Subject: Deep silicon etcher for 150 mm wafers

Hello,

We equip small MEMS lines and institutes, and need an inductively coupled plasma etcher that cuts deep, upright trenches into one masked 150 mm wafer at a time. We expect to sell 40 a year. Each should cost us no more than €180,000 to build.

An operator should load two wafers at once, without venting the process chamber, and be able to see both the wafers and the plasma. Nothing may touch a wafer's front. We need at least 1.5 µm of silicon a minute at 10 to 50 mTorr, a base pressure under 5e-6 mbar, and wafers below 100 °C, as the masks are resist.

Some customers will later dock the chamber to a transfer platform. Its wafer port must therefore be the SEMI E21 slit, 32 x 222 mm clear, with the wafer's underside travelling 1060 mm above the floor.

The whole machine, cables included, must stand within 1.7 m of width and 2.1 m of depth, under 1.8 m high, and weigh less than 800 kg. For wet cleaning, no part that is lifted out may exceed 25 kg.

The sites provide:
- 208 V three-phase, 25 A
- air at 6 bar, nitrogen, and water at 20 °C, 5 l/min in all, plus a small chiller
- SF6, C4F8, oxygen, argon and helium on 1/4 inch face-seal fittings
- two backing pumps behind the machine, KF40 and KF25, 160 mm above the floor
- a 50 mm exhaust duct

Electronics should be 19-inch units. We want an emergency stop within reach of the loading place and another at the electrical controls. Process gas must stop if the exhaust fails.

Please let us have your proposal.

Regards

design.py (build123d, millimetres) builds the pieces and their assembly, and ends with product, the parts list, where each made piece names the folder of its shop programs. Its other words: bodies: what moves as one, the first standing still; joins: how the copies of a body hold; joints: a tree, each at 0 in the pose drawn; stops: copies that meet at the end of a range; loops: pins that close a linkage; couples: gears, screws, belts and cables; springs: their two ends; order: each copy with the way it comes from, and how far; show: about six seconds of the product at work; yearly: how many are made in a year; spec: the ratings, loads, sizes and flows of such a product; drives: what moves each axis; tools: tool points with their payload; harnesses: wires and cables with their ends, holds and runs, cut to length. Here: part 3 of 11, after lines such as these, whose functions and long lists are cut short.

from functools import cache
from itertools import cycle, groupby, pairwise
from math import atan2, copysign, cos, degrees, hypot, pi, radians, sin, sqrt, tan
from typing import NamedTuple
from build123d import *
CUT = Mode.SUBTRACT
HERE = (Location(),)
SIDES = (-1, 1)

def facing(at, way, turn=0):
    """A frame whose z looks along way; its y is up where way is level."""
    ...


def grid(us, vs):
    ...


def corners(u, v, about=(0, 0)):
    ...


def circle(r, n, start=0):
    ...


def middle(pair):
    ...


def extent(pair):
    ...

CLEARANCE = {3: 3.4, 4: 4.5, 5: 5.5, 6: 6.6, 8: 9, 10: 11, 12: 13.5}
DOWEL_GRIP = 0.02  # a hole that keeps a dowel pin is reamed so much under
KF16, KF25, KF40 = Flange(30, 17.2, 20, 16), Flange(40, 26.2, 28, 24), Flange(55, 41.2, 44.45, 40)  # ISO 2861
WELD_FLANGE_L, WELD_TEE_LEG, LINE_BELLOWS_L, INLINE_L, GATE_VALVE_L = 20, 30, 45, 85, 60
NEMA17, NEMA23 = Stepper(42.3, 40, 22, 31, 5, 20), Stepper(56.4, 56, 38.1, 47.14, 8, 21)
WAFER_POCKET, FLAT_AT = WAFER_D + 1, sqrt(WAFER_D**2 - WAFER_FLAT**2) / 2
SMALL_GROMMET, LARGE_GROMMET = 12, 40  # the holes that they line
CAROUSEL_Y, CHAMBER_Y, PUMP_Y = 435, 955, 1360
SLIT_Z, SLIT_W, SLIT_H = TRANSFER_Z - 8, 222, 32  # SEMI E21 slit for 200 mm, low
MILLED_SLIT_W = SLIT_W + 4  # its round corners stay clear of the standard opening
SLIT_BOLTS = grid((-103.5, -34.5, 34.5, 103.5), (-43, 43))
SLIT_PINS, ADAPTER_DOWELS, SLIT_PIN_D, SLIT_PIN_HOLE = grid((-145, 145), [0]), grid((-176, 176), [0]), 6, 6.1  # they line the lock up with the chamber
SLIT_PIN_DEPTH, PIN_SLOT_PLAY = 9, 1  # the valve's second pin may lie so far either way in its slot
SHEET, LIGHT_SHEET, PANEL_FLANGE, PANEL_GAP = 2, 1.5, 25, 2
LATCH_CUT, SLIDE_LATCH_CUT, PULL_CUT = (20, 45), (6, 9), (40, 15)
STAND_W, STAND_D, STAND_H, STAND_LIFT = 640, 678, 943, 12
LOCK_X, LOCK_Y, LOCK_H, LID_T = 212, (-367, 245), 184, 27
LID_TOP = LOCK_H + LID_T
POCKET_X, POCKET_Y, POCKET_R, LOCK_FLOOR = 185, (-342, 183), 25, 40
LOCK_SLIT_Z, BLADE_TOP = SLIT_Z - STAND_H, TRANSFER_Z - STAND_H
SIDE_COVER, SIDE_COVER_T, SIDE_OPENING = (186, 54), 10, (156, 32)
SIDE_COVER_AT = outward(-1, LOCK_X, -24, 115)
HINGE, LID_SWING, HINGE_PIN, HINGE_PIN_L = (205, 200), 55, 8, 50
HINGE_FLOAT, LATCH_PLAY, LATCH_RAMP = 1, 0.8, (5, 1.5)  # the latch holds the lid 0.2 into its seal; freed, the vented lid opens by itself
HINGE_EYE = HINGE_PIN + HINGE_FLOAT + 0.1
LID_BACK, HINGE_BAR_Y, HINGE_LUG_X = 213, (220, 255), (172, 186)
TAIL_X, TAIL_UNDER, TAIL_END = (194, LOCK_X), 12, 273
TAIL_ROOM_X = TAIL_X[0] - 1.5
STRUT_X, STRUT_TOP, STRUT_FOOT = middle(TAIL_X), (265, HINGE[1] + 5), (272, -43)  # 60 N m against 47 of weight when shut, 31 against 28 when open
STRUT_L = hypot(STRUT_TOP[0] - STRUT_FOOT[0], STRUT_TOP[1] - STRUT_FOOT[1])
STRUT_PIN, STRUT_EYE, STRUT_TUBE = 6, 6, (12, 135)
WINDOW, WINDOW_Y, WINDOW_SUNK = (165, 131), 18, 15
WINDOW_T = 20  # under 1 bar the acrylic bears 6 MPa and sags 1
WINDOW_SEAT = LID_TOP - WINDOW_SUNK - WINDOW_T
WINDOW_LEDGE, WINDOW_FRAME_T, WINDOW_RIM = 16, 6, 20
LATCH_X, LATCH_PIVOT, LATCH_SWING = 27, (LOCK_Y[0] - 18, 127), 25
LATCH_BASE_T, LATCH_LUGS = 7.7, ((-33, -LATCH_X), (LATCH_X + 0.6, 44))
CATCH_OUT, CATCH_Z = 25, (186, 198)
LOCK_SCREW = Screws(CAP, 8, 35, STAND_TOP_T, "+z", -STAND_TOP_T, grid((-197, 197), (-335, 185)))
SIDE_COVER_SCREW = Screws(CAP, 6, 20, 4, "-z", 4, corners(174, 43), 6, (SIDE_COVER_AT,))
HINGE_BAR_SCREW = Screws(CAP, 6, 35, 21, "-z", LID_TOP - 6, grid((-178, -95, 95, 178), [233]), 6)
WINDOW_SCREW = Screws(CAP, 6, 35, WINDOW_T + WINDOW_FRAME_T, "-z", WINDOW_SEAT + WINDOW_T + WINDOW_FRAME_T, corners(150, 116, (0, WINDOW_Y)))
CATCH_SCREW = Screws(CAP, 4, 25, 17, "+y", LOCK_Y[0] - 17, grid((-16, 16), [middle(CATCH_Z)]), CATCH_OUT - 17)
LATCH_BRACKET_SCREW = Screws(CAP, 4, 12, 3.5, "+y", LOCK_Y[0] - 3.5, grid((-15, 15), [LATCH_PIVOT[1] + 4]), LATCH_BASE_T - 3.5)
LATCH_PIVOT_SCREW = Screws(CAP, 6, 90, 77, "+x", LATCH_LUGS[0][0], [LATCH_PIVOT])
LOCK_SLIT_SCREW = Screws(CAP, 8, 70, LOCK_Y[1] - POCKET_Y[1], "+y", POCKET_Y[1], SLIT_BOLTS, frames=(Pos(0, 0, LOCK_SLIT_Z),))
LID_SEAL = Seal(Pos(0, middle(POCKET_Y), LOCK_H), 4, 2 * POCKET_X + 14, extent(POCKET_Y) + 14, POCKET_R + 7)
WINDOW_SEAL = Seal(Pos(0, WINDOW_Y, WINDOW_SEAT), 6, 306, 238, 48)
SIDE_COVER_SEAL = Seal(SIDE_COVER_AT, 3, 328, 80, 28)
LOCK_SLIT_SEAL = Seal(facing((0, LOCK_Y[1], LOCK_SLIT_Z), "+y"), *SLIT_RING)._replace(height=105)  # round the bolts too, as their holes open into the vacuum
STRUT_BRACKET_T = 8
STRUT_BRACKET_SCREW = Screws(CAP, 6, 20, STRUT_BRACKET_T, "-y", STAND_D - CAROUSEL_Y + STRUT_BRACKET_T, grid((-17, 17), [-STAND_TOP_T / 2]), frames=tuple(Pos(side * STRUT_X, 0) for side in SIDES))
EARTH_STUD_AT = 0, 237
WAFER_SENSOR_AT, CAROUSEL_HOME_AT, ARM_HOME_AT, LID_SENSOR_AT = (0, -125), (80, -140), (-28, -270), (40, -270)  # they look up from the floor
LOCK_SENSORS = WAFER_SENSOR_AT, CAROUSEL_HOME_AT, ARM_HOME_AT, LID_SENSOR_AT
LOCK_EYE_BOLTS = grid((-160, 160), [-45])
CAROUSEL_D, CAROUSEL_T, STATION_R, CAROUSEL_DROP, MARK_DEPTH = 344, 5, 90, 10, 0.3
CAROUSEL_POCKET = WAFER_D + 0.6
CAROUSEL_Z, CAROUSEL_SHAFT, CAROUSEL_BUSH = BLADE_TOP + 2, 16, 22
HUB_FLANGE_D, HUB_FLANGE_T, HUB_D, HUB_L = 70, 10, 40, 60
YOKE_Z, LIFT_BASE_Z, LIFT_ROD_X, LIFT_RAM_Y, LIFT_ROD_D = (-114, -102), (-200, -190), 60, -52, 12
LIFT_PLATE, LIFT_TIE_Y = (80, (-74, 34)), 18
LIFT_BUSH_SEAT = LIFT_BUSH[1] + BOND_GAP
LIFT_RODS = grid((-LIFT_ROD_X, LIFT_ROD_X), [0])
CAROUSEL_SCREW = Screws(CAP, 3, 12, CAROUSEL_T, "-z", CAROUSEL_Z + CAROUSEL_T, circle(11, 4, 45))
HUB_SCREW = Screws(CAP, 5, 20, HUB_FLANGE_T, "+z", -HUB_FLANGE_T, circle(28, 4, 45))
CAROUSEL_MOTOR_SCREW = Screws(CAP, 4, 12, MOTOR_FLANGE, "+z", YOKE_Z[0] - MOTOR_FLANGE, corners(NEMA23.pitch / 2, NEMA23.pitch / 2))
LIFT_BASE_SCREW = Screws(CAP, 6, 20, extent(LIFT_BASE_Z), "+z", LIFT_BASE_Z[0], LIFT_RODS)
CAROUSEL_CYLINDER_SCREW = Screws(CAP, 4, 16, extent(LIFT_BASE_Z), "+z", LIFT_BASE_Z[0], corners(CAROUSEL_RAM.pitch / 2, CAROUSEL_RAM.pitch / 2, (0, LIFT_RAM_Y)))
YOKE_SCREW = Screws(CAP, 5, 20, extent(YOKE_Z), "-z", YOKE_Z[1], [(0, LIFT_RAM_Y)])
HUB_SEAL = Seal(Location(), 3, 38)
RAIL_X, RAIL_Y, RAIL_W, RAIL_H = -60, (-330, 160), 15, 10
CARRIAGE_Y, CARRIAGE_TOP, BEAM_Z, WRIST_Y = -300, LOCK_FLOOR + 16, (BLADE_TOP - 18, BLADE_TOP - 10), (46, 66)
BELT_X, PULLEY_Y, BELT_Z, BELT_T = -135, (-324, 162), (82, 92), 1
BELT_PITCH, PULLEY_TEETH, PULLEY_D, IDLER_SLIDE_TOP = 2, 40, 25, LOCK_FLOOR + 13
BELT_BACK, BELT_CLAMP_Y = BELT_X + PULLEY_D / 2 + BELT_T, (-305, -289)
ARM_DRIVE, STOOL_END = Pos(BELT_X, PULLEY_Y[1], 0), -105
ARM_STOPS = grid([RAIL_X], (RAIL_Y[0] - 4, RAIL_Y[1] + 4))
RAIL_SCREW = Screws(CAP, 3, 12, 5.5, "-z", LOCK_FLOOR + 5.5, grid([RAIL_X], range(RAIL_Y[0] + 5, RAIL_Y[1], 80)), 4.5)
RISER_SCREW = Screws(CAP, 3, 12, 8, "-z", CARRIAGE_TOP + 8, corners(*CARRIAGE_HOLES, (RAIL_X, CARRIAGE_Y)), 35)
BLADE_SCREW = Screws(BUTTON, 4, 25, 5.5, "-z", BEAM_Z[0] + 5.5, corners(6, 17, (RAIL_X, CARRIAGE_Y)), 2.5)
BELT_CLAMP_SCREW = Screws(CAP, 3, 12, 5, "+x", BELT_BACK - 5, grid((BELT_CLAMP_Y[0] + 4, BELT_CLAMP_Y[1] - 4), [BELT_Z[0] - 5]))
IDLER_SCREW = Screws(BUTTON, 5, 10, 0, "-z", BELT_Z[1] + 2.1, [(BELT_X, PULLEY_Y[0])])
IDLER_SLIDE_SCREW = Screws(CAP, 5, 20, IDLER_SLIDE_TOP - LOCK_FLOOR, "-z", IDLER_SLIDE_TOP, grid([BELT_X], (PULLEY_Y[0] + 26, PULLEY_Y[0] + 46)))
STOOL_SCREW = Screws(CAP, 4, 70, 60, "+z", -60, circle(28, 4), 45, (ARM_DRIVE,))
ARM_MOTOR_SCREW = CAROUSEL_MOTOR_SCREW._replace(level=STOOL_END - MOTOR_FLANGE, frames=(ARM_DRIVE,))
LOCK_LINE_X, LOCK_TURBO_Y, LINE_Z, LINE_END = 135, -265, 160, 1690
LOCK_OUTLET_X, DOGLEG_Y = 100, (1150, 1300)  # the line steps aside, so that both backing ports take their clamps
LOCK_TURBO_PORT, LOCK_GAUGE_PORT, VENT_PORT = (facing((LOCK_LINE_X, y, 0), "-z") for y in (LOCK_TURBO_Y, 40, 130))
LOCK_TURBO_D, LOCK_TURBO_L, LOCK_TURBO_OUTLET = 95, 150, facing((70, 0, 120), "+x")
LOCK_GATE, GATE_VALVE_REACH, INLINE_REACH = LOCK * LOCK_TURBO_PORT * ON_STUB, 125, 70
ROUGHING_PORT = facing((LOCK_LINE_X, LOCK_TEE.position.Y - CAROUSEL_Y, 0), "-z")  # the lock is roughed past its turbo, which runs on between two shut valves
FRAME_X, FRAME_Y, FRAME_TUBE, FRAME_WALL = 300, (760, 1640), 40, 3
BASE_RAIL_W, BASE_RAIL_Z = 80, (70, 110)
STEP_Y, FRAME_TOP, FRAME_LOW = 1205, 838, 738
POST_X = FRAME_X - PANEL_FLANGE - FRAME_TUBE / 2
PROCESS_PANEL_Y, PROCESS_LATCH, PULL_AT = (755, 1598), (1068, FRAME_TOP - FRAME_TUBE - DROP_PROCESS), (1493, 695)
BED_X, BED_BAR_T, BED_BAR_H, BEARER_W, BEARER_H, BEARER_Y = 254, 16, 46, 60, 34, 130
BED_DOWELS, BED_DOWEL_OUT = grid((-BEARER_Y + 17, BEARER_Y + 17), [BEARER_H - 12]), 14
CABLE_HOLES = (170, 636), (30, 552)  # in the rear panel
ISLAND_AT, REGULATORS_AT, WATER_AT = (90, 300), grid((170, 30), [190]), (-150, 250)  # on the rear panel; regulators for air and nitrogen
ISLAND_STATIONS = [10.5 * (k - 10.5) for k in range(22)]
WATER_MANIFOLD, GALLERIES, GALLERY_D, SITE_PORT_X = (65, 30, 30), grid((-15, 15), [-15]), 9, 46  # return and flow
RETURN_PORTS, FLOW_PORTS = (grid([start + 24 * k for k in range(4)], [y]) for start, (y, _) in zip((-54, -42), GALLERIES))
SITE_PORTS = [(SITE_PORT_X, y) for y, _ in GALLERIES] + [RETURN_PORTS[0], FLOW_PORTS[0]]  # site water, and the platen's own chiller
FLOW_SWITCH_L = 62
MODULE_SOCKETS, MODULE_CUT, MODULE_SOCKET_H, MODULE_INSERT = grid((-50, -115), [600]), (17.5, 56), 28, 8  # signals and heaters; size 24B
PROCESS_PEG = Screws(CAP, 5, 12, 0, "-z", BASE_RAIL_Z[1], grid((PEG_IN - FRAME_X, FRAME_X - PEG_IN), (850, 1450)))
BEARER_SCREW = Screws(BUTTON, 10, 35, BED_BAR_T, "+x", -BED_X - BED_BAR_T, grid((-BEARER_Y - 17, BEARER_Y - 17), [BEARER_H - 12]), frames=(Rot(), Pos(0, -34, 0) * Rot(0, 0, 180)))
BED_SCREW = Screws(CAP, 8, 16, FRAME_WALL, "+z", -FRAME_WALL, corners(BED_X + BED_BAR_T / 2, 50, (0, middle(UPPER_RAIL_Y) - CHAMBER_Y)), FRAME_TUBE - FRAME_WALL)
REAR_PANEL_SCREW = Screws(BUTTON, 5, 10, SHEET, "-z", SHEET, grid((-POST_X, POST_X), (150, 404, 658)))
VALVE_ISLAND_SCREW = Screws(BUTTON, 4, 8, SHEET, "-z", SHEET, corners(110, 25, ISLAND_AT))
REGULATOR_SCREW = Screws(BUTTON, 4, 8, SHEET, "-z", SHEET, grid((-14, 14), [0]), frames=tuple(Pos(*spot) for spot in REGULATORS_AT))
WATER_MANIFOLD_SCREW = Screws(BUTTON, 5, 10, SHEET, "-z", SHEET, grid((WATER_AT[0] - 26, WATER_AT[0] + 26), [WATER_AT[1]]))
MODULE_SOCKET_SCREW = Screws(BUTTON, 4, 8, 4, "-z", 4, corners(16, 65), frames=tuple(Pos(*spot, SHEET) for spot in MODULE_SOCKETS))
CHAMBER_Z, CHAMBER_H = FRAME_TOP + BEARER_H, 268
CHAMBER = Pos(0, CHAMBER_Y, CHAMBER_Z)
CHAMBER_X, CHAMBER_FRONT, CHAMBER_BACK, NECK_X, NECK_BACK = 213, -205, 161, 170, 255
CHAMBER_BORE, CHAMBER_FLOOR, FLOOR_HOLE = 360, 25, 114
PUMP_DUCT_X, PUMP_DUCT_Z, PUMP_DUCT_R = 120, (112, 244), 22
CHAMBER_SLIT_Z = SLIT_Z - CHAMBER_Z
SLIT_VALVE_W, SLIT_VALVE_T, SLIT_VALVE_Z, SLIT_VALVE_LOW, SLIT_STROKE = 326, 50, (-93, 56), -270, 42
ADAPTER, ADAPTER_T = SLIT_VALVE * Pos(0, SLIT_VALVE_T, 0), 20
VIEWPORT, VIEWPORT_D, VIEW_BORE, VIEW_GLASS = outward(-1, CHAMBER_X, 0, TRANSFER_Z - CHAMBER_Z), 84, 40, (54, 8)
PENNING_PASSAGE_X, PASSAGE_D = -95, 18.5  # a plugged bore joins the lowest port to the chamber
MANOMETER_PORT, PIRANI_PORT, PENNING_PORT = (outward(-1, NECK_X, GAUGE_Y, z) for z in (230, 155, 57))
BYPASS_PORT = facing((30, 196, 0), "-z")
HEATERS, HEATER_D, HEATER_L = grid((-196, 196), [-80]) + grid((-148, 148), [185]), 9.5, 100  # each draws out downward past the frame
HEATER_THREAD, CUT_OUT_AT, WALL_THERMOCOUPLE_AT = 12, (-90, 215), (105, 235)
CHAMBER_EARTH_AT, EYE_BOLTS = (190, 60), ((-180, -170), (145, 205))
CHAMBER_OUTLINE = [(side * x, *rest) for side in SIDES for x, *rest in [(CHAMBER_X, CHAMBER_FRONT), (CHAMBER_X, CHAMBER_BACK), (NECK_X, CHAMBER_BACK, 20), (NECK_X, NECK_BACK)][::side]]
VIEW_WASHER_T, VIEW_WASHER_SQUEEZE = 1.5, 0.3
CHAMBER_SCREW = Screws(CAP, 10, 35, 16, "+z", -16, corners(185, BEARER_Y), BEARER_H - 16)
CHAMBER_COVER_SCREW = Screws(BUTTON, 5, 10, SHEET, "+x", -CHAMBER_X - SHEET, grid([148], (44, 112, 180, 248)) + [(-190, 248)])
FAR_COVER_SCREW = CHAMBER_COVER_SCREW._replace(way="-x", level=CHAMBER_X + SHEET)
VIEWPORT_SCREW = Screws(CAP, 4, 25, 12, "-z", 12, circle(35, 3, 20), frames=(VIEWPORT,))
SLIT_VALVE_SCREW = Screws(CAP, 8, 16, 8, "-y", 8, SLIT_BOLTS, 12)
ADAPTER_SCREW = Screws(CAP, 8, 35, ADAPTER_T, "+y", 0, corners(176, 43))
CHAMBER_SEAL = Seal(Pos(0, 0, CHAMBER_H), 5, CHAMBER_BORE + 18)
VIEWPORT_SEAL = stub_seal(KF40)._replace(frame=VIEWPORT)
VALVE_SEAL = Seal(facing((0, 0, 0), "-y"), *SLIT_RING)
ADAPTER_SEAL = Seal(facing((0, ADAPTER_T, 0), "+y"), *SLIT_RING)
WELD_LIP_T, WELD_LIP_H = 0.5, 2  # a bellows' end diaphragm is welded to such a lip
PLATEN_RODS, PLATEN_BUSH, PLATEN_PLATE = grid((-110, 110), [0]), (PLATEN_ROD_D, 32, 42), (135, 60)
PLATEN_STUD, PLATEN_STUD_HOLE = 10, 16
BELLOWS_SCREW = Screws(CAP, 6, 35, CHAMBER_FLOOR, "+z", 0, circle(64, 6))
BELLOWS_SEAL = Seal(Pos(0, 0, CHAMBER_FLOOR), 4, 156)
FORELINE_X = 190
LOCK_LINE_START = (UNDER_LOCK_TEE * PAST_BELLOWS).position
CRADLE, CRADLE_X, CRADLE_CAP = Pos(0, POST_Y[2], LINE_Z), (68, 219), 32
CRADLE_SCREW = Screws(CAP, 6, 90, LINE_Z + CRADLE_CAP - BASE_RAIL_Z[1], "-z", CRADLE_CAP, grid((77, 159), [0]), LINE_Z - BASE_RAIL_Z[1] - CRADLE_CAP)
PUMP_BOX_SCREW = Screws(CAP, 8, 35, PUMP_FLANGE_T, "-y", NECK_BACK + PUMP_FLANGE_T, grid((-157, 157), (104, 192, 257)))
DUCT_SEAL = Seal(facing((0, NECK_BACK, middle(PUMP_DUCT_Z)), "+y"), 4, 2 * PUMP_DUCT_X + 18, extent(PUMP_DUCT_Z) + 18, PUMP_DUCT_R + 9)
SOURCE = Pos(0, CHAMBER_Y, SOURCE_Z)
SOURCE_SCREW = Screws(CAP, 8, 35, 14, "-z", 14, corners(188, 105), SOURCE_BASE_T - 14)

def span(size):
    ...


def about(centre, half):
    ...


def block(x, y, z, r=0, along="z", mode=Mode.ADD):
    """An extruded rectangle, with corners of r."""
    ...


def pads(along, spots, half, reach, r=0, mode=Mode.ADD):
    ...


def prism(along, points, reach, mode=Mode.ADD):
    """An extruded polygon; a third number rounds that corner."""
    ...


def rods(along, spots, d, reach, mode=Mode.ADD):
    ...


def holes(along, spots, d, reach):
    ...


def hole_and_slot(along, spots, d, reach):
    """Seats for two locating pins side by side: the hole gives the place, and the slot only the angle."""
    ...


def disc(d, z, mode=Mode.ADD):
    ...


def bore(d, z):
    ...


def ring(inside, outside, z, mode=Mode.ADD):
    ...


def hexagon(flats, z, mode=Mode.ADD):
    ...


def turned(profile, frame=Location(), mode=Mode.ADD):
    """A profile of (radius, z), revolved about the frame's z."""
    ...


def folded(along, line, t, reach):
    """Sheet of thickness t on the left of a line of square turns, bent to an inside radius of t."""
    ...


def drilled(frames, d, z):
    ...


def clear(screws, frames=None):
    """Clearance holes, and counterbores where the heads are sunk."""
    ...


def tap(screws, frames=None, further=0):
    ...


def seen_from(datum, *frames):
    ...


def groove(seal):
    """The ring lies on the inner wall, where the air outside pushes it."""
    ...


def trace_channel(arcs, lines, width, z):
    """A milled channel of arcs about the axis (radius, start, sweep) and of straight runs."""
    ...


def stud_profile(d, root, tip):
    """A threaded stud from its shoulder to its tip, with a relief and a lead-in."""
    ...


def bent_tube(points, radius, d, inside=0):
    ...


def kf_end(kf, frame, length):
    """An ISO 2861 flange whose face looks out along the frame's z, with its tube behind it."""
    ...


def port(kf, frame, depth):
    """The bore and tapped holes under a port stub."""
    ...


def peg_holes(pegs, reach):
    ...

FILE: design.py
def process_panel():
    """The right-hand panel: x runs to the rear, y is the height over the floor."""
    (front, back), low, t = PROCESS_PANEL_Y, BASE_RAIL_Z[1], LIGHT_SHEET
    for reach, top in (((front + 2 * t, STEP_Y), FRAME_TOP + 2), ((STEP_Y + t, back - 2 * t), FRAME_LOW + 2)):
        folded("x", [(top, -PANEL_FLANGE), (top, 0), (low + 20, 0)], t, reach)
    folded("x", [(FRAME_LOW - 3, 0), (low, 0), (low, -PANEL_FLANGE)], t, (front + 2 * t, back - 2 * t))
    folded("y", [(front + 20, 0), (front, 0), (front, -PANEL_FLANGE)], t, (low + 2 * t, FRAME_TOP + 2 - 2 * t))
    folded("y", [(back, -PANEL_FLANGE), (back, 0), (back - 20, 0)], t, (low + 2 * t, FRAME_LOW + 2 - 2 * t))
    peg_holes(PROCESS_PEG, (low, low + t))
    pads("z", [PROCESS_LATCH], LATCH_CUT, t, 2, CUT)
    pads("z", [PULL_AT], PULL_CUT, t, mode=CUT)


def make_right_process_panel():
    with BuildPart() as panel:
        process_panel()
    return panel.part


def make_left_process_panel():
    with BuildPart() as panel:
        process_panel()
        mirror(about=Plane.YZ, mode=Mode.REPLACE)
    return panel.part


def snap_body(cut, depth, panel):
    """The part of a snap-in unit behind its bezel, with a barb at the top and bottom."""
    block(cut[0] - 0.1, cut[1] - 0.1, (-depth, 0))
    for side in SIDES:
        prism("x", [(side * (cut[1] - 0.1), -panel), (side * (cut[1] + 0.5), -panel), (side * (cut[1] - 0.1), -panel - 5)], cut[0] / 2)


def make_flush_pull():
    with BuildPart() as flush_pull:
        block(PULL_CUT[0] + 4, PULL_CUT[1] + 4, (0, 2), 2)
        snap_body(PULL_CUT, 18, LIGHT_SHEET)
        block(PULL_CUT[0] - 2, PULL_CUT[1] - 2, (-16, 2), 2, mode=CUT)
    return flush_pull.part


def make_rear_panel():
    with BuildPart() as panel:
        block(POST_X + FRAME_TUBE / 2, (BASE_RAIL_Z[0], FRAME_LOW), (0, SHEET), 3)
        block((-FORELINE_X - 32, 32 - LOCK_OUTLET_X), about(LINE_Z, 32), SHEET, 20, mode=CUT)
        holes("z", CABLE_HOLES, LARGE_GROMMET, SHEET)  # cables to the rack
        holes("z", [(WATER_AT[0] + x, WATER_AT[1] + y) for x, y in SITE_PORTS] + REGULATORS_AT, 20, SHEET)
        pads("z", MODULE_SOCKETS, MODULE_CUT, SHEET, 2, CUT)
        pads("z", grid((-120, 0, 120), range(380, 500, 16)), (45, 3), SHEET, 2, CUT)
        for screws in (REAR_PANEL_SCREW, VALVE_ISLAND_SCREW, REGULATOR_SCREW, WATER_MANIFOLD_SCREW):
            clear(screws)
        tap(MODULE_SOCKET_SCREW)
    return panel.part


def make_module_socket():
    with BuildPart() as socket:
        x, y = MODULE_CUT
        block(x + 4, y + 14, (0, MODULE_SOCKET_SCREW.grip), 4)
        block(x + 4, y + 4, (0, MODULE_SOCKET_H), 4)
        block(x - 0.5, y - 0.5, (-MODULE_INSERT, 0), 2)
        pads("x", grid(span(y - 14), [MODULE_SOCKET_H - 10]), (9, 8), x + 7, 3)  # locking levers
        block(x, y, (MODULE_SOCKET_H - 12, MODULE_SOCKET_H), 2, mode=CUT)
        block(x - 3, y - 4, (0, MODULE_SOCKET_H), 2)  # contact insert
        clear(MODULE_SOCKET_SCREW, HERE)
    return socket.part


def make_valve_island():
    with BuildPart() as island:
        block(118, 35, (-22, 0), 2)
        pads("z", grid(ISLAND_STATIONS, [0]), (5, 30), (-55, -22))
        tap(VALVE_ISLAND_SCREW, [Pos(*ISLAND_AT).inverse()])
    return island.part


def make_air_regulator():
    with BuildPart() as regulator:
        block(20, 20, (-40, 0), 3)
        rods("y", [(0, -20)], 34, (-70, 55))
        bore(8, (-14, 0))  # push-in inlet
        tap(REGULATOR_SCREW, HERE)
    return regulator.part


def make_water_manifold():
    with BuildPart() as manifold:
        x, y, deep = WATER_MANIFOLD
        block(x, y, (-deep, 0))
        for gallery, ports in zip(GALLERIES, (RETURN_PORTS, FLOW_PORTS)):  # they stop short of the platen's ports
            holes("x", [gallery], GALLERY_D, (ports[1][0] - 6, x))
        holes("x", GALLERIES, 10, (x - 9, x))
        for ports, thread, passage, face in ((RETURN_PORTS + FLOW_PORTS, 8, 7, -deep), (SITE_PORTS, 12, 8, 0)):
            holes("z", ports, passage, (face, -deep / 2))
            holes("z", ports, thread, about(face, 8))
        tap(WATER_MANIFOLD_SCREW, [Pos(*WATER_AT).inverse()])
    return manifold.part


def make_flow_switch():
    with BuildPart() as switch:
        water_elbow()
        turned([(0, 30), (9, 30), (9, FLOW_SWITCH_L - 2), (7, FLOW_SWITCH_L), (0, FLOW_SWITCH_L)])  # piston and reed contact
    return switch.part


def make_screw_plug(d):
    with BuildPart() as plug:
        disc(d, (-0.7 * d, 0))
        disc(d + 5, (0, 4))
        hexagon(d / 2, (0, 4), CUT)
    return plug.part


def make_bed_bar():
    with BuildPart() as bar:
        top = BED_BAR_H
        prism("x", [(-169, 0), (285, 0, 6), (285, top + 4, 6), (262, top + 4, 4), (252, 20, 8), (226, 20, 8), (214, top, 4), (-169, top)], BED_BAR_T / 2)  # the notch takes a sling
        holes("x", BEARER_SCREW.spots, CLEARANCE[10], BED_BAR_T)
        holes("x", BED_DOWELS, 8, BED_BAR_T)
        tap(BED_SCREW, [Pos(BED_X + BED_BAR_T / 2, 0)])
    return bar.part


def make_bearer():
    with BuildPart() as bearer:
        block(BED_X, BEARER_W / 2, (0, BEARER_H))
        tap(BEARER_SCREW, [Pos(0, BEARER_Y) * frame for frame in BEARER_SCREW.frames])
        for side in SIDES:
            holes("x", [(BED_DOWELS[1][0] - BEARER_Y, BED_DOWELS[1][1])], 8 - DOWEL_GRIP, (side * (BED_X + BED_DOWEL_OUT - HINGE_PIN_L - 2), side * BED_X))
        clear(CHAMBER_SCREW, [Pos(0, BEARER_Y, BEARER_H)])
    return bearer.part


def make_pipe_cradle():
    with BuildPart() as half:
        block(CRADLE_X, 15, (BASE_RAIL_Z[1] - LINE_Z, -0.5))
        holes("y", [(FORELINE_X, 0)], KF40.tube, 15)
        holes("y", [(LOCK_OUTLET_X, 0)], KF25.tube, 15)
        clear(CRADLE_SCREW, [FLIP])
    return half.part


# ======== Load lock ========
def tail_line(y):
    """The height of the open lid's tails, which stop on the body."""
    return HINGE[1] - (y - HINGE[0]) * tan(radians(LID_SWING)) - TAIL_UNDER / cos(radians(LID_SWING))


def tail_room():
    """The body's upper rear corner, cut away for a tail of the lid and its gas spring."""
    start, notch = HINGE[0] - 10, LOCK_Y[1] - 10
    return [(start, tail_line(start)), (notch, tail_line(notch)), (notch, -20), (TAIL_END, -20), (TAIL_END, LID_TOP + 20), (start, LID_TOP + 20)]


def make_lock_body():
    with BuildPart() as body:
        block(LOCK_X, LOCK_Y, (0, LOCK_H), 3)
        block(POCKET_X, POCKET_Y, (LOCK_FLOOR, LOCK_H), POCKET_R, mode=CUT)
        block(MILLED_SLIT_W / 2, (POCKET_Y[1], LOCK_Y[1]), about(LOCK_SLIT_Z, SLIT_H / 2), 6, "y", CUT)
        cover = SIDE_COVER_AT.position
        pads("x", [(cover.Y, cover.Z)], SIDE_OPENING, (-LOCK_X, -POCKET_X), 20, CUT)
        for side in SIDES:
            prism("x", tail_room(), (side * TAIL_ROOM_X, side * LOCK_X), CUT)
        for seal in (LID_SEAL, SIDE_COVER_SEAL, LOCK_SLIT_SEAL):
            groove(seal)
        bore(CAROUSEL_SHAFT + 1, (0, LOCK_FLOOR))
        drilled([ARM_DRIVE], 25, (0, LOCK_FLOOR))
        holes("z", LOCK_SENSORS, 12, (0, LOCK_FLOOR))
        holes("z", LIFT_RODS, 8, (0, 18))
        holes("z", LOCK_EYE_BOLTS, 10, (LOCK_FLOOR - 22, LOCK_FLOOR))
        holes("z", ARM_STOPS, 6 - DOWEL_GRIP, (LOCK_FLOOR - 14, LOCK_FLOOR))
        for kf, frame in ((KF40, LOCK_TURBO_PORT), (KF25, ROUGHING_PORT), (KF16, LOCK_GAUGE_PORT), (KF16, VENT_PORT)):
            port(kf, frame, LOCK_FLOOR)
        hole_and_slot("y", [(x, LOCK_SLIT_Z) for x, _ in SLIT_PINS], SLIT_PIN_HOLE, (LOCK_Y[1] - SLIT_PIN_DEPTH, LOCK_Y[1]))
        clear(LOCK_SLIT_SCREW)
        for screws in (LOCK_SCREW, SIDE_COVER_SCREW, HINGE_BAR_SCREW, LATCH_BRACKET_SCREW, HUB_SCREW, RAIL_SCREW, STOOL_SCREW, IDLER_SLIDE_SCREW):
            tap(screws)
    return body.part


def make_lock_side_cover():
    with BuildPart() as cover:
        block(*SIDE_COVER, (0, SIDE_COVER_T), 8)
        chamfer(cover.edges().group_by(Axis.Z)[-1], 1)
        clear(SIDE_COVER_SCREW, HERE)
    return cover.part


def make_lock_lid():
    with BuildPart() as lock_lid:
        under = HINGE[1] - TAIL_UNDER
        prism("x", [(LOCK_Y[0], LOCK_H), (HINGE[0], LOCK_H), (LID_BACK, under), (TAIL_END, under), (TAIL_END, LID_TOP), (LOCK_Y[0], LID_TOP)], LOCK_X)
        fillet(lock_lid.edges().filter_by(Axis.Z).group_by(Axis.Y)[0], 3)
        block(TAIL_X[0], (LID_BACK, TAIL_END + 10), (LOCK_H, LID_TOP), 3.5, mode=CUT)
        for side in SIDES:
            block((side * (HINGE_LUG_X[0] - 0.2), side * (HINGE_LUG_X[1] + 0.2)), (HINGE[0] - 11.5, LID_BACK + 4), (LOCK_H, LID_TOP), 3, mode=CUT)
            block(about(side * STRUT_X, STRUT_EYE / 2 + 0.3), (STRUT_TOP[0] - 30, TAIL_END + 10), (LOCK_H, LID_TOP), 3, mode=CUT)
            holes("x", [HINGE], HINGE_PIN - DOWEL_GRIP, (side * (LOCK_X - HINGE_PIN_L), side * LOCK_X))
        chamfer(lock_lid.edges().group_by(Axis.Z)[-1], 1)
        holes("x", [STRUT_TOP], STRUT_PIN - DOWEL_GRIP, LOCK_X)
        block(WINDOW[0] + 12, about(WINDOW_Y, WINDOW[1] + 12), (WINDOW_SEAT - WINDOW_LEDGE, LOCK_H), 20)  # ledge under the window
        block(WINDOW[0], about(WINDOW_Y, WINDOW[1]), (WINDOW_SEAT, LID_TOP), 10, mode=CUT)
        block(WINDOW[0] - WINDOW_RIM, about(WINDOW_Y, WINDOW[1] - WINDOW_RIM), (WINDOW_SEAT - WINDOW_LEDGE, LID_TOP), 40, mode=CUT)
        groove(WINDOW_SEAL)
        tap(WINDOW_SCREW)
        tap(CATCH_SCREW)
    return lock_lid.part

def make_lock_window():
    with BuildPart() as window:
        block(WINDOW[0] - 1, WINDOW[1] - 1, (0, WINDOW_T), 10)
        holes("z", [(x, y - WINDOW_Y) for x, y in WINDOW_SCREW.spots], WINDOW_SCREW.d + 2, (0, WINDOW_T))  # room to grow when warm
    return window.part


def make_window_frame():
    with BuildPart() as frame:
        block(WINDOW[0] - 1, WINDOW[1] - 1, (0, WINDOW_FRAME_T), 10)
        block(WINDOW[0] - WINDOW_RIM, WINDOW[1] - WINDOW_RIM, WINDOW_FRAME_T, 40, mode=CUT)
        clear(WINDOW_SCREW, [Pos(0, -WINDOW_Y, -WINDOW_SEAT - WINDOW_T)])
    return frame.part


def make_hinge_bar():
    with BuildPart() as bar:
        block(TAIL_X[0] - 4, HINGE_BAR_Y, (LOCK_H, LID_TOP))
        for side in SIDES:
            lug = side * HINGE_LUG_X[0], side * HINGE_LUG_X[1]
            block(lug, (HINGE[0], HINGE_BAR_Y[0]), about(HINGE[1], 8))
            rods("x", [HINGE], 16, lug)
        holes("x", [(HINGE[0], HINGE[1] + HINGE_FLOAT / 2)], HINGE_EYE, LOCK_X)
        holes("z", [EARTH_STUD_AT], 6, (LID_TOP - 14, LID_TOP))
        clear(HINGE_BAR_SCREW)
    return bar.part


def make_earth_stud():
    with BuildPart() as stud:
        disc(6, (-10, 20))
        hexagon(12, (0, 5))
        hexagon(10, (9, 15))
    return stud.part


def make_optical_sensor():
    with BuildPart() as sensor:
        disc(12, (-60, 10))
        hexagon(17, (0, 4))
    return sensor.part


def make_strut_bracket():
    with BuildPart() as bracket:
        back = STAND_D - CAROUSEL_Y
        block(25, (back, back + STRUT_BRACKET_T), (STRUT_FOOT[1] - 9, 0))
        block(extent(TAIL_X) / 2, (back, STRUT_FOOT[0] + 9), about(STRUT_FOOT[1], 9))
        block(STRUT_EYE / 2 + 0.3, about(STRUT_FOOT[0], 14), about(STRUT_FOOT[1], 9), 3, mode=CUT)
        holes("x", [STRUT_FOOT], STRUT_PIN - DOWEL_GRIP, 10)
        clear(STRUT_BRACKET_SCREW, HERE)
    return bracket.part


def make_gas_spring_tube():
    with BuildPart() as tube:
        disc(19, STRUT_TUBE)
        block(STRUT_EYE / 2, 4, (0, STRUT_TUBE[0]))
        rods("x", [(0, 0)], 13, STRUT_EYE / 2)
        holes("x", [(0, 0)], STRUT_PIN + 0.1, STRUT_EYE)
        bore(16, (STRUT_TUBE[1] - 72, STRUT_TUBE[1] - 8))
        bore(6.1, (STRUT_TUBE[1] - 8, STRUT_TUBE[1]))
    return tube.part


def make_gas_spring_rod():
    with BuildPart() as rod:
        disc(15.9, (STRUT_TUBE[1] - 19, STRUT_TUBE[1] - 11))
        disc(6, (STRUT_TUBE[1] - 11, STRUT_L - 10))
        block(STRUT_EYE / 2, 4, (STRUT_L - 10, STRUT_L))
        rods("x", [(0, STRUT_L)], 13, STRUT_EYE / 2)
        holes("x", [(0, STRUT_L)], STRUT_PIN + 0.1, STRUT_EYE)
    return rod.part


def make_lid_latch():
    with BuildPart() as latch:
        hook, throat = CATCH_Z[1] - LATCH_PIVOT[1] + LATCH_PLAY, LOCK_Y[0] - CATCH_OUT - LATCH_PIVOT[0]
        front = [(-20, -9, 4), (-20, 78, 20), (-4, 135, 40), (0, 163, 16), (-17, 181, 4), (-17, 201, 3)]
        back = [(11, 192), (31, 198), (40, 197, 3), (41, 185, 8), (18, 162, 16), (11, 133, 40), (-2, 88, 4)]
        under = [(7, hook + 6), (7, hook + LATCH_RAMP[1]), (7 - LATCH_RAMP[0], hook), (throat, hook), (throat, 53, 4), (1, 45, 4), (1, 33, 4), (throat, 23, 4), (throat, 13, 4), (9, 8, 5), (9, -9, 5)]
        prism("x", front + back + under, LATCH_X)
        holes("x", [(11, 197)], 40, LATCH_X)  # finger hollow
        holes("x", [(throat + 2.4, hook - 2.4)], 7, LATCH_X)  # clears the catch's edge
        holes("x", [(0, 0)], 6.4, LATCH_X)
    return latch.part


def make_latch_bracket():
    with BuildPart() as bracket:
        heights = about(LATCH_PIVOT[1], 13)
        block((LATCH_LUGS[0][0], LATCH_LUGS[1][1]), (LOCK_Y[0] - LATCH_BASE_T, LOCK_Y[0]), heights)
        for lug in LATCH_LUGS:
            prism("x", [*grid([LOCK_Y[0] - LATCH_BASE_T], heights), (LATCH_PIVOT[0] - 9, heights[1] - 4, 6), (LATCH_PIVOT[0] - 9, heights[0] + 4, 6)], lug)
        holes("x", [LATCH_PIVOT], 6.4, 50)
        clear(LATCH_BRACKET_SCREW)
    return bracket.part


def make_latch_knob():
    with BuildPart() as knob:
        disc(12, (0, 8))
        block(6.5, 18, (8, 24), 5)
        bore(LATCH_PIVOT_SCREW.d, (0, 15))
    return knob.part


def make_lid_catch():
    with BuildPart() as catch:
        block((LATCH_LUGS[0][0], LATCH_X), (LOCK_Y[0] - CATCH_OUT, LOCK_Y[0]), CATCH_Z)
        clear(CATCH_SCREW)
    return catch.part


def make_carousel():
    with BuildPart() as carousel:
        disc(CAROUSEL_D, (0, CAROUSEL_T))
        holes("z", grid([0], span(STATION_R)), CAROUSEL_POCKET, (CAROUSEL_T - 1, CAROUSEL_T))  # wafer pockets, SEMI 150 mm
        for side in SIDES:  # the blade passes through these
            block(38, (side * 42, side * CAROUSEL_D), CAROUSEL_T, 6, mode=CUT)
        holes("z", grid((-120, 120), [0]), 60, CAROUSEL_T)
        pads("z", corners(50, STATION_R + FLAT_AT), (8, 0.6), about(CAROUSEL_T, MARK_DEPTH), 0.55, CUT)  # the wafer's flat is lined up with these marks
        holes("z", [CAROUSEL_HOME_AT], 6, CAROUSEL_T)  # the home sensor looks through here
        clear(CAROUSEL_SCREW, [Pos(0, 0, -CAROUSEL_Z)])
    return carousel.part


def make_carousel_shaft():
    with BuildPart() as shaft:
        r, end = CAROUSEL_SHAFT / 2 - 0.02, YOKE_Z[0] + NEMA23.out + 3
        turned([(0, end), (4, end), (4, end + 15), (r - 1, end + 15), (r, end + 18), (r, CAROUSEL_Z - 8), (15, CAROUSEL_Z - 8), (15, CAROUSEL_Z), (0, CAROUSEL_Z)])
        tap(CAROUSEL_SCREW)
    return shaft.part


def hub():
    disc(HUB_FLANGE_D, (-HUB_FLANGE_T, 0))
    disc(HUB_D, (-HUB_L, 0))
    groove(HUB_SEAL)


def make_carousel_hub():
    with BuildPart() as carousel_hub:
        hub()
        bore(CAROUSEL_SHAFT + 1, (-HUB_L, 0))
        bore(CAROUSEL_BUSH, (-28, 0))  # a bush under two shaft seals
        bore(CAROUSEL_BUSH, (-HUB_L, 16 - HUB_L))
        clear(HUB_SCREW)
    return carousel_hub.part


def stay(d, length, stud, tapped):
    """A rod that hangs from z = 0 by a threaded stud and is tapped at its foot."""
    turned([(0, -length), (d / 2 - 0.5, -length), (d / 2, 1 - length), (d / 2, 0), *stud_profile(stud, 0, 1.5 * stud)])
    bore(tapped, (-length, 2.2 * tapped - length))


def make_carousel_guide_rod():
    with BuildPart() as rod:
        stay(LIFT_ROD_D - 0.04, -LIFT_BASE_Z[1], 8, 6)
    return rod.part


def make_carousel_yoke():
    with BuildPart() as yoke:
        block(*LIFT_PLATE, YOKE_Z, 10)
        bore(NEMA23.pilot + 0.1, YOKE_Z)
        holes("z", LIFT_RODS, LIFT_BUSH_SEAT, YOKE_Z)
        tap(CAROUSEL_MOTOR_SCREW)
        clear(YOKE_SCREW)
    return yoke.part


def make_carousel_lift_base():
    with BuildPart() as base:
        block(*LIFT_PLATE, LIFT_BASE_Z, 10)
        clear(LIFT_BASE_SCREW)
        clear(CAROUSEL_CYLINDER_SCREW)
        holes("z", [(8 - LIFT_PLATE[0], LIFT_TIE_Y)], CLEARANCE[6], LIFT_BASE_Z)  # for a cable tie
    return base.part


def make_arm_rail():
    with BuildPart() as rail:
        block(RAIL_W / 2, RAIL_Y, (0, RAIL_H))
        pads("y", grid(span(RAIL_W / 2), [7]), (1, 1), RAIL_Y, mode=CUT)
        clear(RAIL_SCREW, [Pos(-RAIL_X, 0, -LOCK_FLOOR)])
    return rail.part


def make_arm_carriage():
    with BuildPart() as carriage:
        block(16, 29.5, (4, CARRIAGE_TOP - LOCK_FLOOR))
        block(RAIL_W / 2 + 0.04, 30, (0, RAIL_H + 0.04), mode=CUT)
        pads("y", grid(span(RAIL_W / 2), [7]), (0.96, 0.96), 29.5)
        tap(RISER_SCREW, [Pos(-RAIL_X, -CARRIAGE_Y, -LOCK_FLOOR)])
    return carriage.part


def make_arm_riser():
    with BuildPart() as riser:
        (left, right), (front, back), (near, far) = about(RAIL_X, 18), about(CARRIAGE_Y, 23), BELT_CLAMP_Y
        prism("z", [(left, front), (right, front), (right, back), (left, back), (left, far, 6), (BELT_BACK, far), (BELT_BACK, near), (left, near, 6)], (CARRIAGE_TOP, BEAM_Z[0]))
        clear(RISER_SCREW)
        tap(BLADE_SCREW)
        tap(BELT_CLAMP_SCREW)
    return riser.part


def make_belt_clamp():
    with BuildPart() as clamp:
        top = BELT_Z[1] + 1
        block((BELT_BACK - 5, BELT_BACK), BELT_CLAMP_Y, (BELT_Z[0] - 10, top))
        block((BELT_BACK - BELT_T, BELT_BACK), BELT_CLAMP_Y, (BELT_Z[0], top), mode=CUT)
        teeth = grid([middle(BELT_CLAMP_Y) + BELT_PITCH * k for k in range(-3, 4)], [top])
        pads("x", teeth, (0.6, top - BELT_Z[0] - 0.2), (BELT_BACK - BELT_T - 0.75, BELT_BACK), 0.55, CUT)
        clear(BELT_CLAMP_SCREW)
    return clamp.part


def make_arm_blade():
    with BuildPart() as blade:
        (left, right), tip, (near, far) = about(RAIL_X, 18), ARM_HOME_AT[0] + 6, (ARM_HOME_AT[1] - 2, ARM_HOME_AT[1] + 14)
        home_flag = (right, near, 8), (tip, near, 3), (tip, far, 3), (right, far, 8)
        prism("z", [(left, CARRIAGE_Y - 23, 3), (right, CARRIAGE_Y - 23, 3), *home_flag, (right, 24, 12), (35, 24, 6), (35, WRIST_Y[1]), (left, WRIST_Y[1], 20)], BEAM_Z)
        block(35, WRIST_Y, (BEAM_Z[1], BLADE_TOP - 1))
        block(35, (WRIST_Y[0], STATION_R + 50), (BLADE_TOP - 5, BLADE_TOP - 1))
        block(19, (STATION_R - 20, STATION_R + 70), (BEAM_Z[0], BLADE_TOP), 8, mode=CUT)  # the lift pins rise here
        rods("z", corners(27, 38, (0, STATION_R)), 8, (BLADE_TOP - 1, BLADE_TOP))  # pads under the wafer
        clear(BLADE_SCREW)
    return blade.part


def make_feedthrough_housing():
    with BuildPart() as housing:
        hub()
        disc(24, (0, 60))
        bore(10.1, (-HUB_L, 60))
        bore(20.2, (-40.1, -19.9))
        clear(STOOL_SCREW, HERE)
    return housing.part


def make_feedthrough_shaft():
    with BuildPart() as shaft:
        disc(10, (-HUB_L - 2, BELT_Z[1] + 2))
        disc(20, (-40, -20))
        disc(8, (STOOL_END + NEMA23.out + 3, 0))
    return shaft.part


def make_motor_stool():
    with BuildPart() as stool:
        ring(HUB_D + 2, 80, (STOOL_END, -HUB_FLANGE_T))
        ring(NEMA23.pilot + 0.1, 80, (STOOL_END, STOOL_END + 5))
        drilled([Rot(0, 0, 45) * facing((0, 0, STOOL_END + 24), "+x")], 18, (-40, 40))  # a key reaches the coupling
        clear(STOOL_SCREW, HERE)
        tap(ARM_MOTOR_SCREW, HERE)
    return stool.part


def make_pulley(inside, boss):
    with BuildPart() as pulley:
        wide, r = extent(BELT_Z), PULLEY_D / 2
        turned([(0, -2), (r + 2.5, -2), (r + 2.5, 0), (r, 0), (r, wide), (r + 2.5, wide), (r + 2.5, wide + 2), (0, wide + 2)])
        disc(18, (-2 - boss, 0))
        bore(inside, 20)
    return pulley.part


def make_idler_post():
    with BuildPart() as post:
        seat, top = BELT_Z[0] - 2.1 - IDLER_SLIDE_TOP, IDLER_SCREW.level - IDLER_SLIDE_TOP
        turned([*stud_profile(8, 0, -12)[::-1], (8, 0), (8, seat), (3.97, seat), (3.97, top), (0, top)])
        bore(IDLER_SCREW.d, (top - 11, top))
    return post.part


def make_idler_slide():
    with BuildPart() as slide:
        heights = LOCK_FLOOR, IDLER_SLIDE_TOP
        block(about(BELT_X, 11), (PULLEY_Y[0] - 11, PULLEY_Y[0] + 58), heights, 3)
        holes("z", IDLER_SCREW.spots, 8, heights)
        trace_channel([], [((x, y - 3), (x, y + 3)) for x, y in IDLER_SLIDE_SCREW.spots], CLEARANCE[5], heights)  # the slots tension the belt
    return slide.part


def make_arm_belt():
    with BuildPart() as belt:
        with BuildSketch(Plane.XY.offset(0.5)):
            SlotCenterToCenter(extent(PULLEY_Y), PULLEY_D + 2 * BELT_T, rotation=90)
            SlotCenterToCenter(extent(PULLEY_Y), PULLEY_D, rotation=90, mode=CUT)
        extrude(amount=extent(BELT_Z) - 1)
    return belt.part


def make_lock_turbo():
    with BuildPart() as turbo:
        kf_end(KF40, Rot(180, 0, 0), 25)
        disc(LOCK_TURBO_D, (22, LOCK_TURBO_L))
        kf_end(KF25, LOCK_TURBO_OUTLET, 30)
        bore(KF40.bore, (20, LOCK_TURBO_L - 14))
        drilled([LOCK_TURBO_OUTLET], KF25.bore, (-70, -3))
        disc(KF40.bore + 1, (10, 10.5))  # splinter screen
        holes("z", [(0, 0)] + circle(7.5, 6) + circle(15, 12), 6, (10, 10.5))
    return turbo.part


def make_lock_gate_valve():
    with BuildPart() as valve:
        kf_end(KF40, Rot(180, 0, 0), GATE_VALVE_L / 2)
        kf_end(KF40, Pos(0, 0, GATE_VALVE_L), GATE_VALVE_L / 2)
        block(32, (-32, 75), about(GATE_VALVE_L / 2, 12), 8)
        rods("y", [(0, GATE_VALVE_L / 2)], 36, (75, GATE_VALVE_REACH))  # air actuator
        bore(KF40.bore, (3, GATE_VALVE_L - 3))
    return valve.part


def make_lock_line_valve():
    with BuildPart() as valve:
        kf_end(KF25, Rot(180, 0, 0), INLINE_L / 2)
        kf_end(KF25, Pos(0, 0, INLINE_L), INLINE_L / 2)
        block(20, 20, about(INLINE_L / 2, 22), 4)
        rods("x", [(0, INLINE_L / 2)], 38, (0, INLINE_REACH))  # air actuator
        bore(KF25.bore, (3, INLINE_L - 3))
    return valve.part


def make_weld_tee():
    with BuildPart() as tee:
        disc(KF25.tube, WELD_TEE_LEG)
        rods("y", [(0, 0)], KF25.tube, (-WELD_TEE_LEG, 0))
        block(16, 16, 16, 2)
        bore(KF25.bore, WELD_TEE_LEG)
        holes("y", [(0, 0)], KF25.bore - 1, (-WELD_TEE_LEG, 0))
    return tee.part


def make_line_bellows():
    with BuildPart() as bellows:
        r, cuff, fold, ply, out = KF25.tube / 2, 7.5, 3, 0.3, 5
        starts = [cuff + fold * k for k in range(round((LINE_BELLOWS_L - 2 * cuff) / fold))]
        outside = [corner for z in starts for corner in ((r, z), (r + out, z), (r + out, z + 2), (r, z + 2))]
        inside = [corner for z in starts for corner in ((r - ply, z + ply), (r + out - ply, z + ply), (r + out - ply, z + 2 - ply), (r - ply, z + 2 - ply))]
        turned([(r, 0), *outside, (r, LINE_BELLOWS_L), (r - ply, LINE_BELLOWS_L), *inside[::-1], (r - ply, 0)])
        for z in ((0, cuff - 1), (LINE_BELLOWS_L - cuff, LINE_BELLOWS_L)):
            ring(KF25.bore, KF25.tube, z)
    return bellows.part


def line_points(ends):
    """Where a vacuum line leaves its two weld flanges, counted from the first."""
    first, last = ((end * Pos(0, 0, WELD_FLANGE_L)).position for end in ends)
    return first, last - first


def lock_line_route():
    spots = (LOCK_LINE_X, LOCK_LINE_START.Y), (LOCK_LINE_X, DOGLEG_Y[0]), (LOCK_OUTLET_X, DOGLEG_Y[1]), (LOCK_OUTLET_X, LINE_END - WELD_FLANGE_L)
    return [(0, 0, 0), *[Vector(x, y, LINE_Z) - LOCK_LINE_START for x, y in spots]], 2 * KF25.tube, KF25.tube, KF25.bore


def make_lock_line():
    with BuildPart() as lock_line:
        bent_tube(*lock_line_route())
    return lock_line.part


# ======== Chamber, slit valve and gauges ========
def make_chamber():
    with BuildPart() as chamber:
        prism("z", CHAMBER_OUTLINE, (0, CHAMBER_H))
        bore(CHAMBER_BORE, (CHAMBER_FLOOR, CHAMBER_H))
        bore(FLOOR_HOLE, (0, CHAMBER_FLOOR))
        block(PUMP_DUCT_X, (0, NECK_BACK), PUMP_DUCT_Z, PUMP_DUCT_R, "y", CUT)
        block(MILLED_SLIT_W / 2, (CHAMBER_FRONT, 0), about(CHAMBER_SLIT_Z, SLIT_H / 2), 6, "y", CUT)
        drilled([VIEWPORT], VIEW_BORE, (-60, 0))
        for kf, frame, depth in ((KF16, MANOMETER_PORT, 66), (KF16, PIRANI_PORT, 66), (KF25, PENNING_PORT, 88), (KF25, BYPASS_PORT, 120)):
            port(kf, frame, depth)
        holes("y", [(PENNING_PASSAGE_X, PENNING_PORT.position.Z)], PASSAGE_D, (0, NECK_BACK))
        holes("y", [(PENNING_PASSAGE_X, PENNING_PORT.position.Z)], 20, (NECK_BACK - 17, NECK_BACK))
        holes("z", HEATERS, HEATER_D, (0, HEATER_L + 2))
        holes("z", HEATERS, HEATER_THREAD, (0, 12))
        for spots, d, reach in ((PLATEN_RODS, PLATEN_STUD, (0, PLATEN_STUD_HOLE)), ([CUT_OUT_AT], 4, (0, 8)), ([WALL_THERMOCOUPLE_AT], 8, (0, 15)), ([CHAMBER_EARTH_AT], 6, (0, 12)), (EYE_BOLTS, 12, about(CHAMBER_H, 24))):
            holes("z", spots, d, reach)
        for seal in (CHAMBER_SEAL, BELLOWS_SEAL, DUCT_SEAL, VIEWPORT_SEAL):
            groove(seal)
        holes("y", [(x, CHAMBER_SLIT_Z) for x, _ in ADAPTER_DOWELS], HINGE_PIN - DOWEL_GRIP, about(CHAMBER_FRONT, HINGE_PIN_L - ADAPTER_T + 4))
        clear(BELLOWS_SCREW)
        for screws in (CHAMBER_SCREW, CHAMBER_COVER_SCREW, FAR_COVER_SCREW, VIEWPORT_SCREW, PUMP_BOX_SCREW):
            tap(screws)
        tap(ADAPTER_SCREW, seen_from(CHAMBER, ADAPTER))
        tap(SOURCE_SCREW, seen_from(CHAMBER, SOURCE))
    return chamber.part


def chamber_cover():
    block(SHEET / 2, (CHAMBER_FRONT, CHAMBER_BACK), (1, CHAMBER_H - 1), 2, "x")
    holes("x", CHAMBER_COVER_SCREW.spots, CLEARANCE[5], SHEET)


def make_left_chamber_cover():
    with BuildPart() as cover:
        chamber_cover()
        holes("x", [(0, VIEWPORT.position.Z)], VIEWPORT_D + 1, SHEET)
    return cover.part


def make_right_chamber_cover():
    with BuildPart() as cover:
        chamber_cover()
    return cover.part


def make_viewport_flange():
    with BuildPart() as flange:
        r = VIEWPORT_D / 2
        turned([(21, 0), (r, 0), (r, 10), (r - 2, 12), (29, 12), (29, 23), (28, 24), (22, 24), (21, 23)])
        bore(VIEW_GLASS[0] + 0.5, (0, VIEW_GLASS[1] + VIEW_WASHER_T - VIEW_WASHER_SQUEEZE))
        clear(VIEWPORT_SCREW, HERE)
    return flange.part


def make_viewport_glass():
    with BuildPart() as glass:
        disc(VIEW_GLASS[0], (0, VIEW_GLASS[1]))
    return glass.part


def make_viewport_washer():
    with BuildPart() as washer:
        ring(VIEW_BORE + 4, VIEW_GLASS[0], (0, VIEW_WASHER_T))
    return washer.part


def make_cartridge_heater():
    with BuildPart() as heater:
        disc(HEATER_D - 0.06, (-HEATER_L, 0))
        disc(HEATER_THREAD, (-10, 0))
        hexagon(17, (0, 7))
    return heater.part


def make_thermal_cut_out():
    with BuildPart() as cut_out:
        disc(4, (-6, 0))
        hexagon(17, (0, 4))
        disc(16, (4, 14))
    return cut_out.part


def make_slit_adapter():
    with BuildPart() as adapter:
        block(188, (0, ADAPTER_T), 58, 6, "y")
        block(MILLED_SLIT_W / 2, (0, ADAPTER_T), SLIT_H / 2, 6, "y", CUT)
        groove(VALVE_SEAL)
        groove(ADAPTER_SEAL)
        hole_and_slot("y", SLIT_PINS, SLIT_PIN_HOLE, (0, ADAPTER_T))
        holes("y", ADAPTER_DOWELS, HINGE_PIN + 0.1, (0, ADAPTER_T))
        clear(SLIT_VALVE_SCREW)
        clear(ADAPTER_SCREW)
    return adapter.part


def make_slit_valve_body():
    with BuildPart() as body:
        block(SLIT_VALVE_W / 2, (0, SLIT_VALVE_T), SLIT_VALVE_Z)
        block(SLIT_W / 2 + 13, (12, SLIT_VALVE_T - 12), (SLIT_VALVE_Z[0] + 6, SLIT_H / 2 + 8), mode=CUT)  # the gate's room
        block(SLIT_W / 2, (0, SLIT_VALVE_T), SLIT_H / 2, 6, "y", CUT)
        for end in ((0, 9), (SLIT_VALVE_T - 9, SLIT_VALVE_T)):
            holes("y", SLIT_BOLTS, 8, end)
        block(SLIT_VALVE_W / 2 - 15, (0, SLIT_VALVE_T), (SLIT_VALVE_Z[0] - 14, SLIT_VALVE_Z[0]))  # bonnet
        block(0.3 * SLIT_W, (2, SLIT_VALVE_T - 2), (SLIT_VALVE_LOW, SLIT_VALVE_Z[0]))  # air actuator
        rods("y", SLIT_PINS, SLIT_PIN_D, (-6, SLIT_VALVE_T + 6))  # locating pins
        holes("z", [(0, SLIT_VALVE_T / 2)], 14.1, (SLIT_VALVE_LOW + 20, -SLIT_H))
    return body.part


def make_slit_valve_gate():
    with BuildPart() as gate:
        block(SLIT_W / 2 + 10, (12.1, SLIT_VALVE_T - 12.1), SLIT_H / 2 + 8, 6, "y")
        rods("z", [(0, SLIT_VALVE_T / 2)], 14, (SLIT_VALVE_LOW + 20 + SLIT_STROKE, 0))
    return gate.part


def make_manometer_port():
    with BuildPart() as cap:
        kf_end(KF16, Rot(180, 0, 0), 30)
        turned([(0, 30), (32, 30), (38, 36), (38, 44), (0, 44)])
    return cap.part


def make_manometer_head():
    with BuildPart() as head:
        disc(82, (44, 132))
        fillet(head.edges().filter_by(GeomType.CIRCLE), 4)
        ring(81, 83, (118, 119), CUT)
    return head.part


def make_thermal_gauge():
    with BuildPart() as gauge:
        kf_end(KF16, Rot(180, 0, 0), 16)
        turned([(0, 15), (15.5, 15), (15.5, 68), (17, 68), (17, 76), (15, 78), (0, 78)])
    return gauge.part


def make_cold_cathode_gauge():
    with BuildPart() as gauge:
        kf_end(KF25, Rot(180, 0, 0), 16)
        turned([(0, 15), (24, 15), (24, 96), (26, 96), (26, 108), (23, 111), (0, 111)])
    return gauge.part


def make_isolation_valve(kf, head, reach):
    with BuildPart() as valve:
        kf_end(kf, Rot(180, 0, 0), INLINE_L / 2)
        kf_end(kf, Pos(0, 0, INLINE_L), INLINE_L / 2)
        disc(kf.tube + 18, (13, INLINE_L - 13))  # heater jacket
        rods("x", [(0, INLINE_L / 2)], head, (0, reach))  # air actuator
        bore(kf.bore, (3, INLINE_L - 3))
    return valve.part


def make_isolation_valve_cap(d):
    with BuildPart() as cap:
        disc(d, (0, d / 2))
        fillet(cap.edges().sort_by(Axis.Z)[-1], 3)
    return cap.part


# ======== Platen ========
def weld_lip(d, z):
    ring(d - 2 * WELD_LIP_T, d, z)
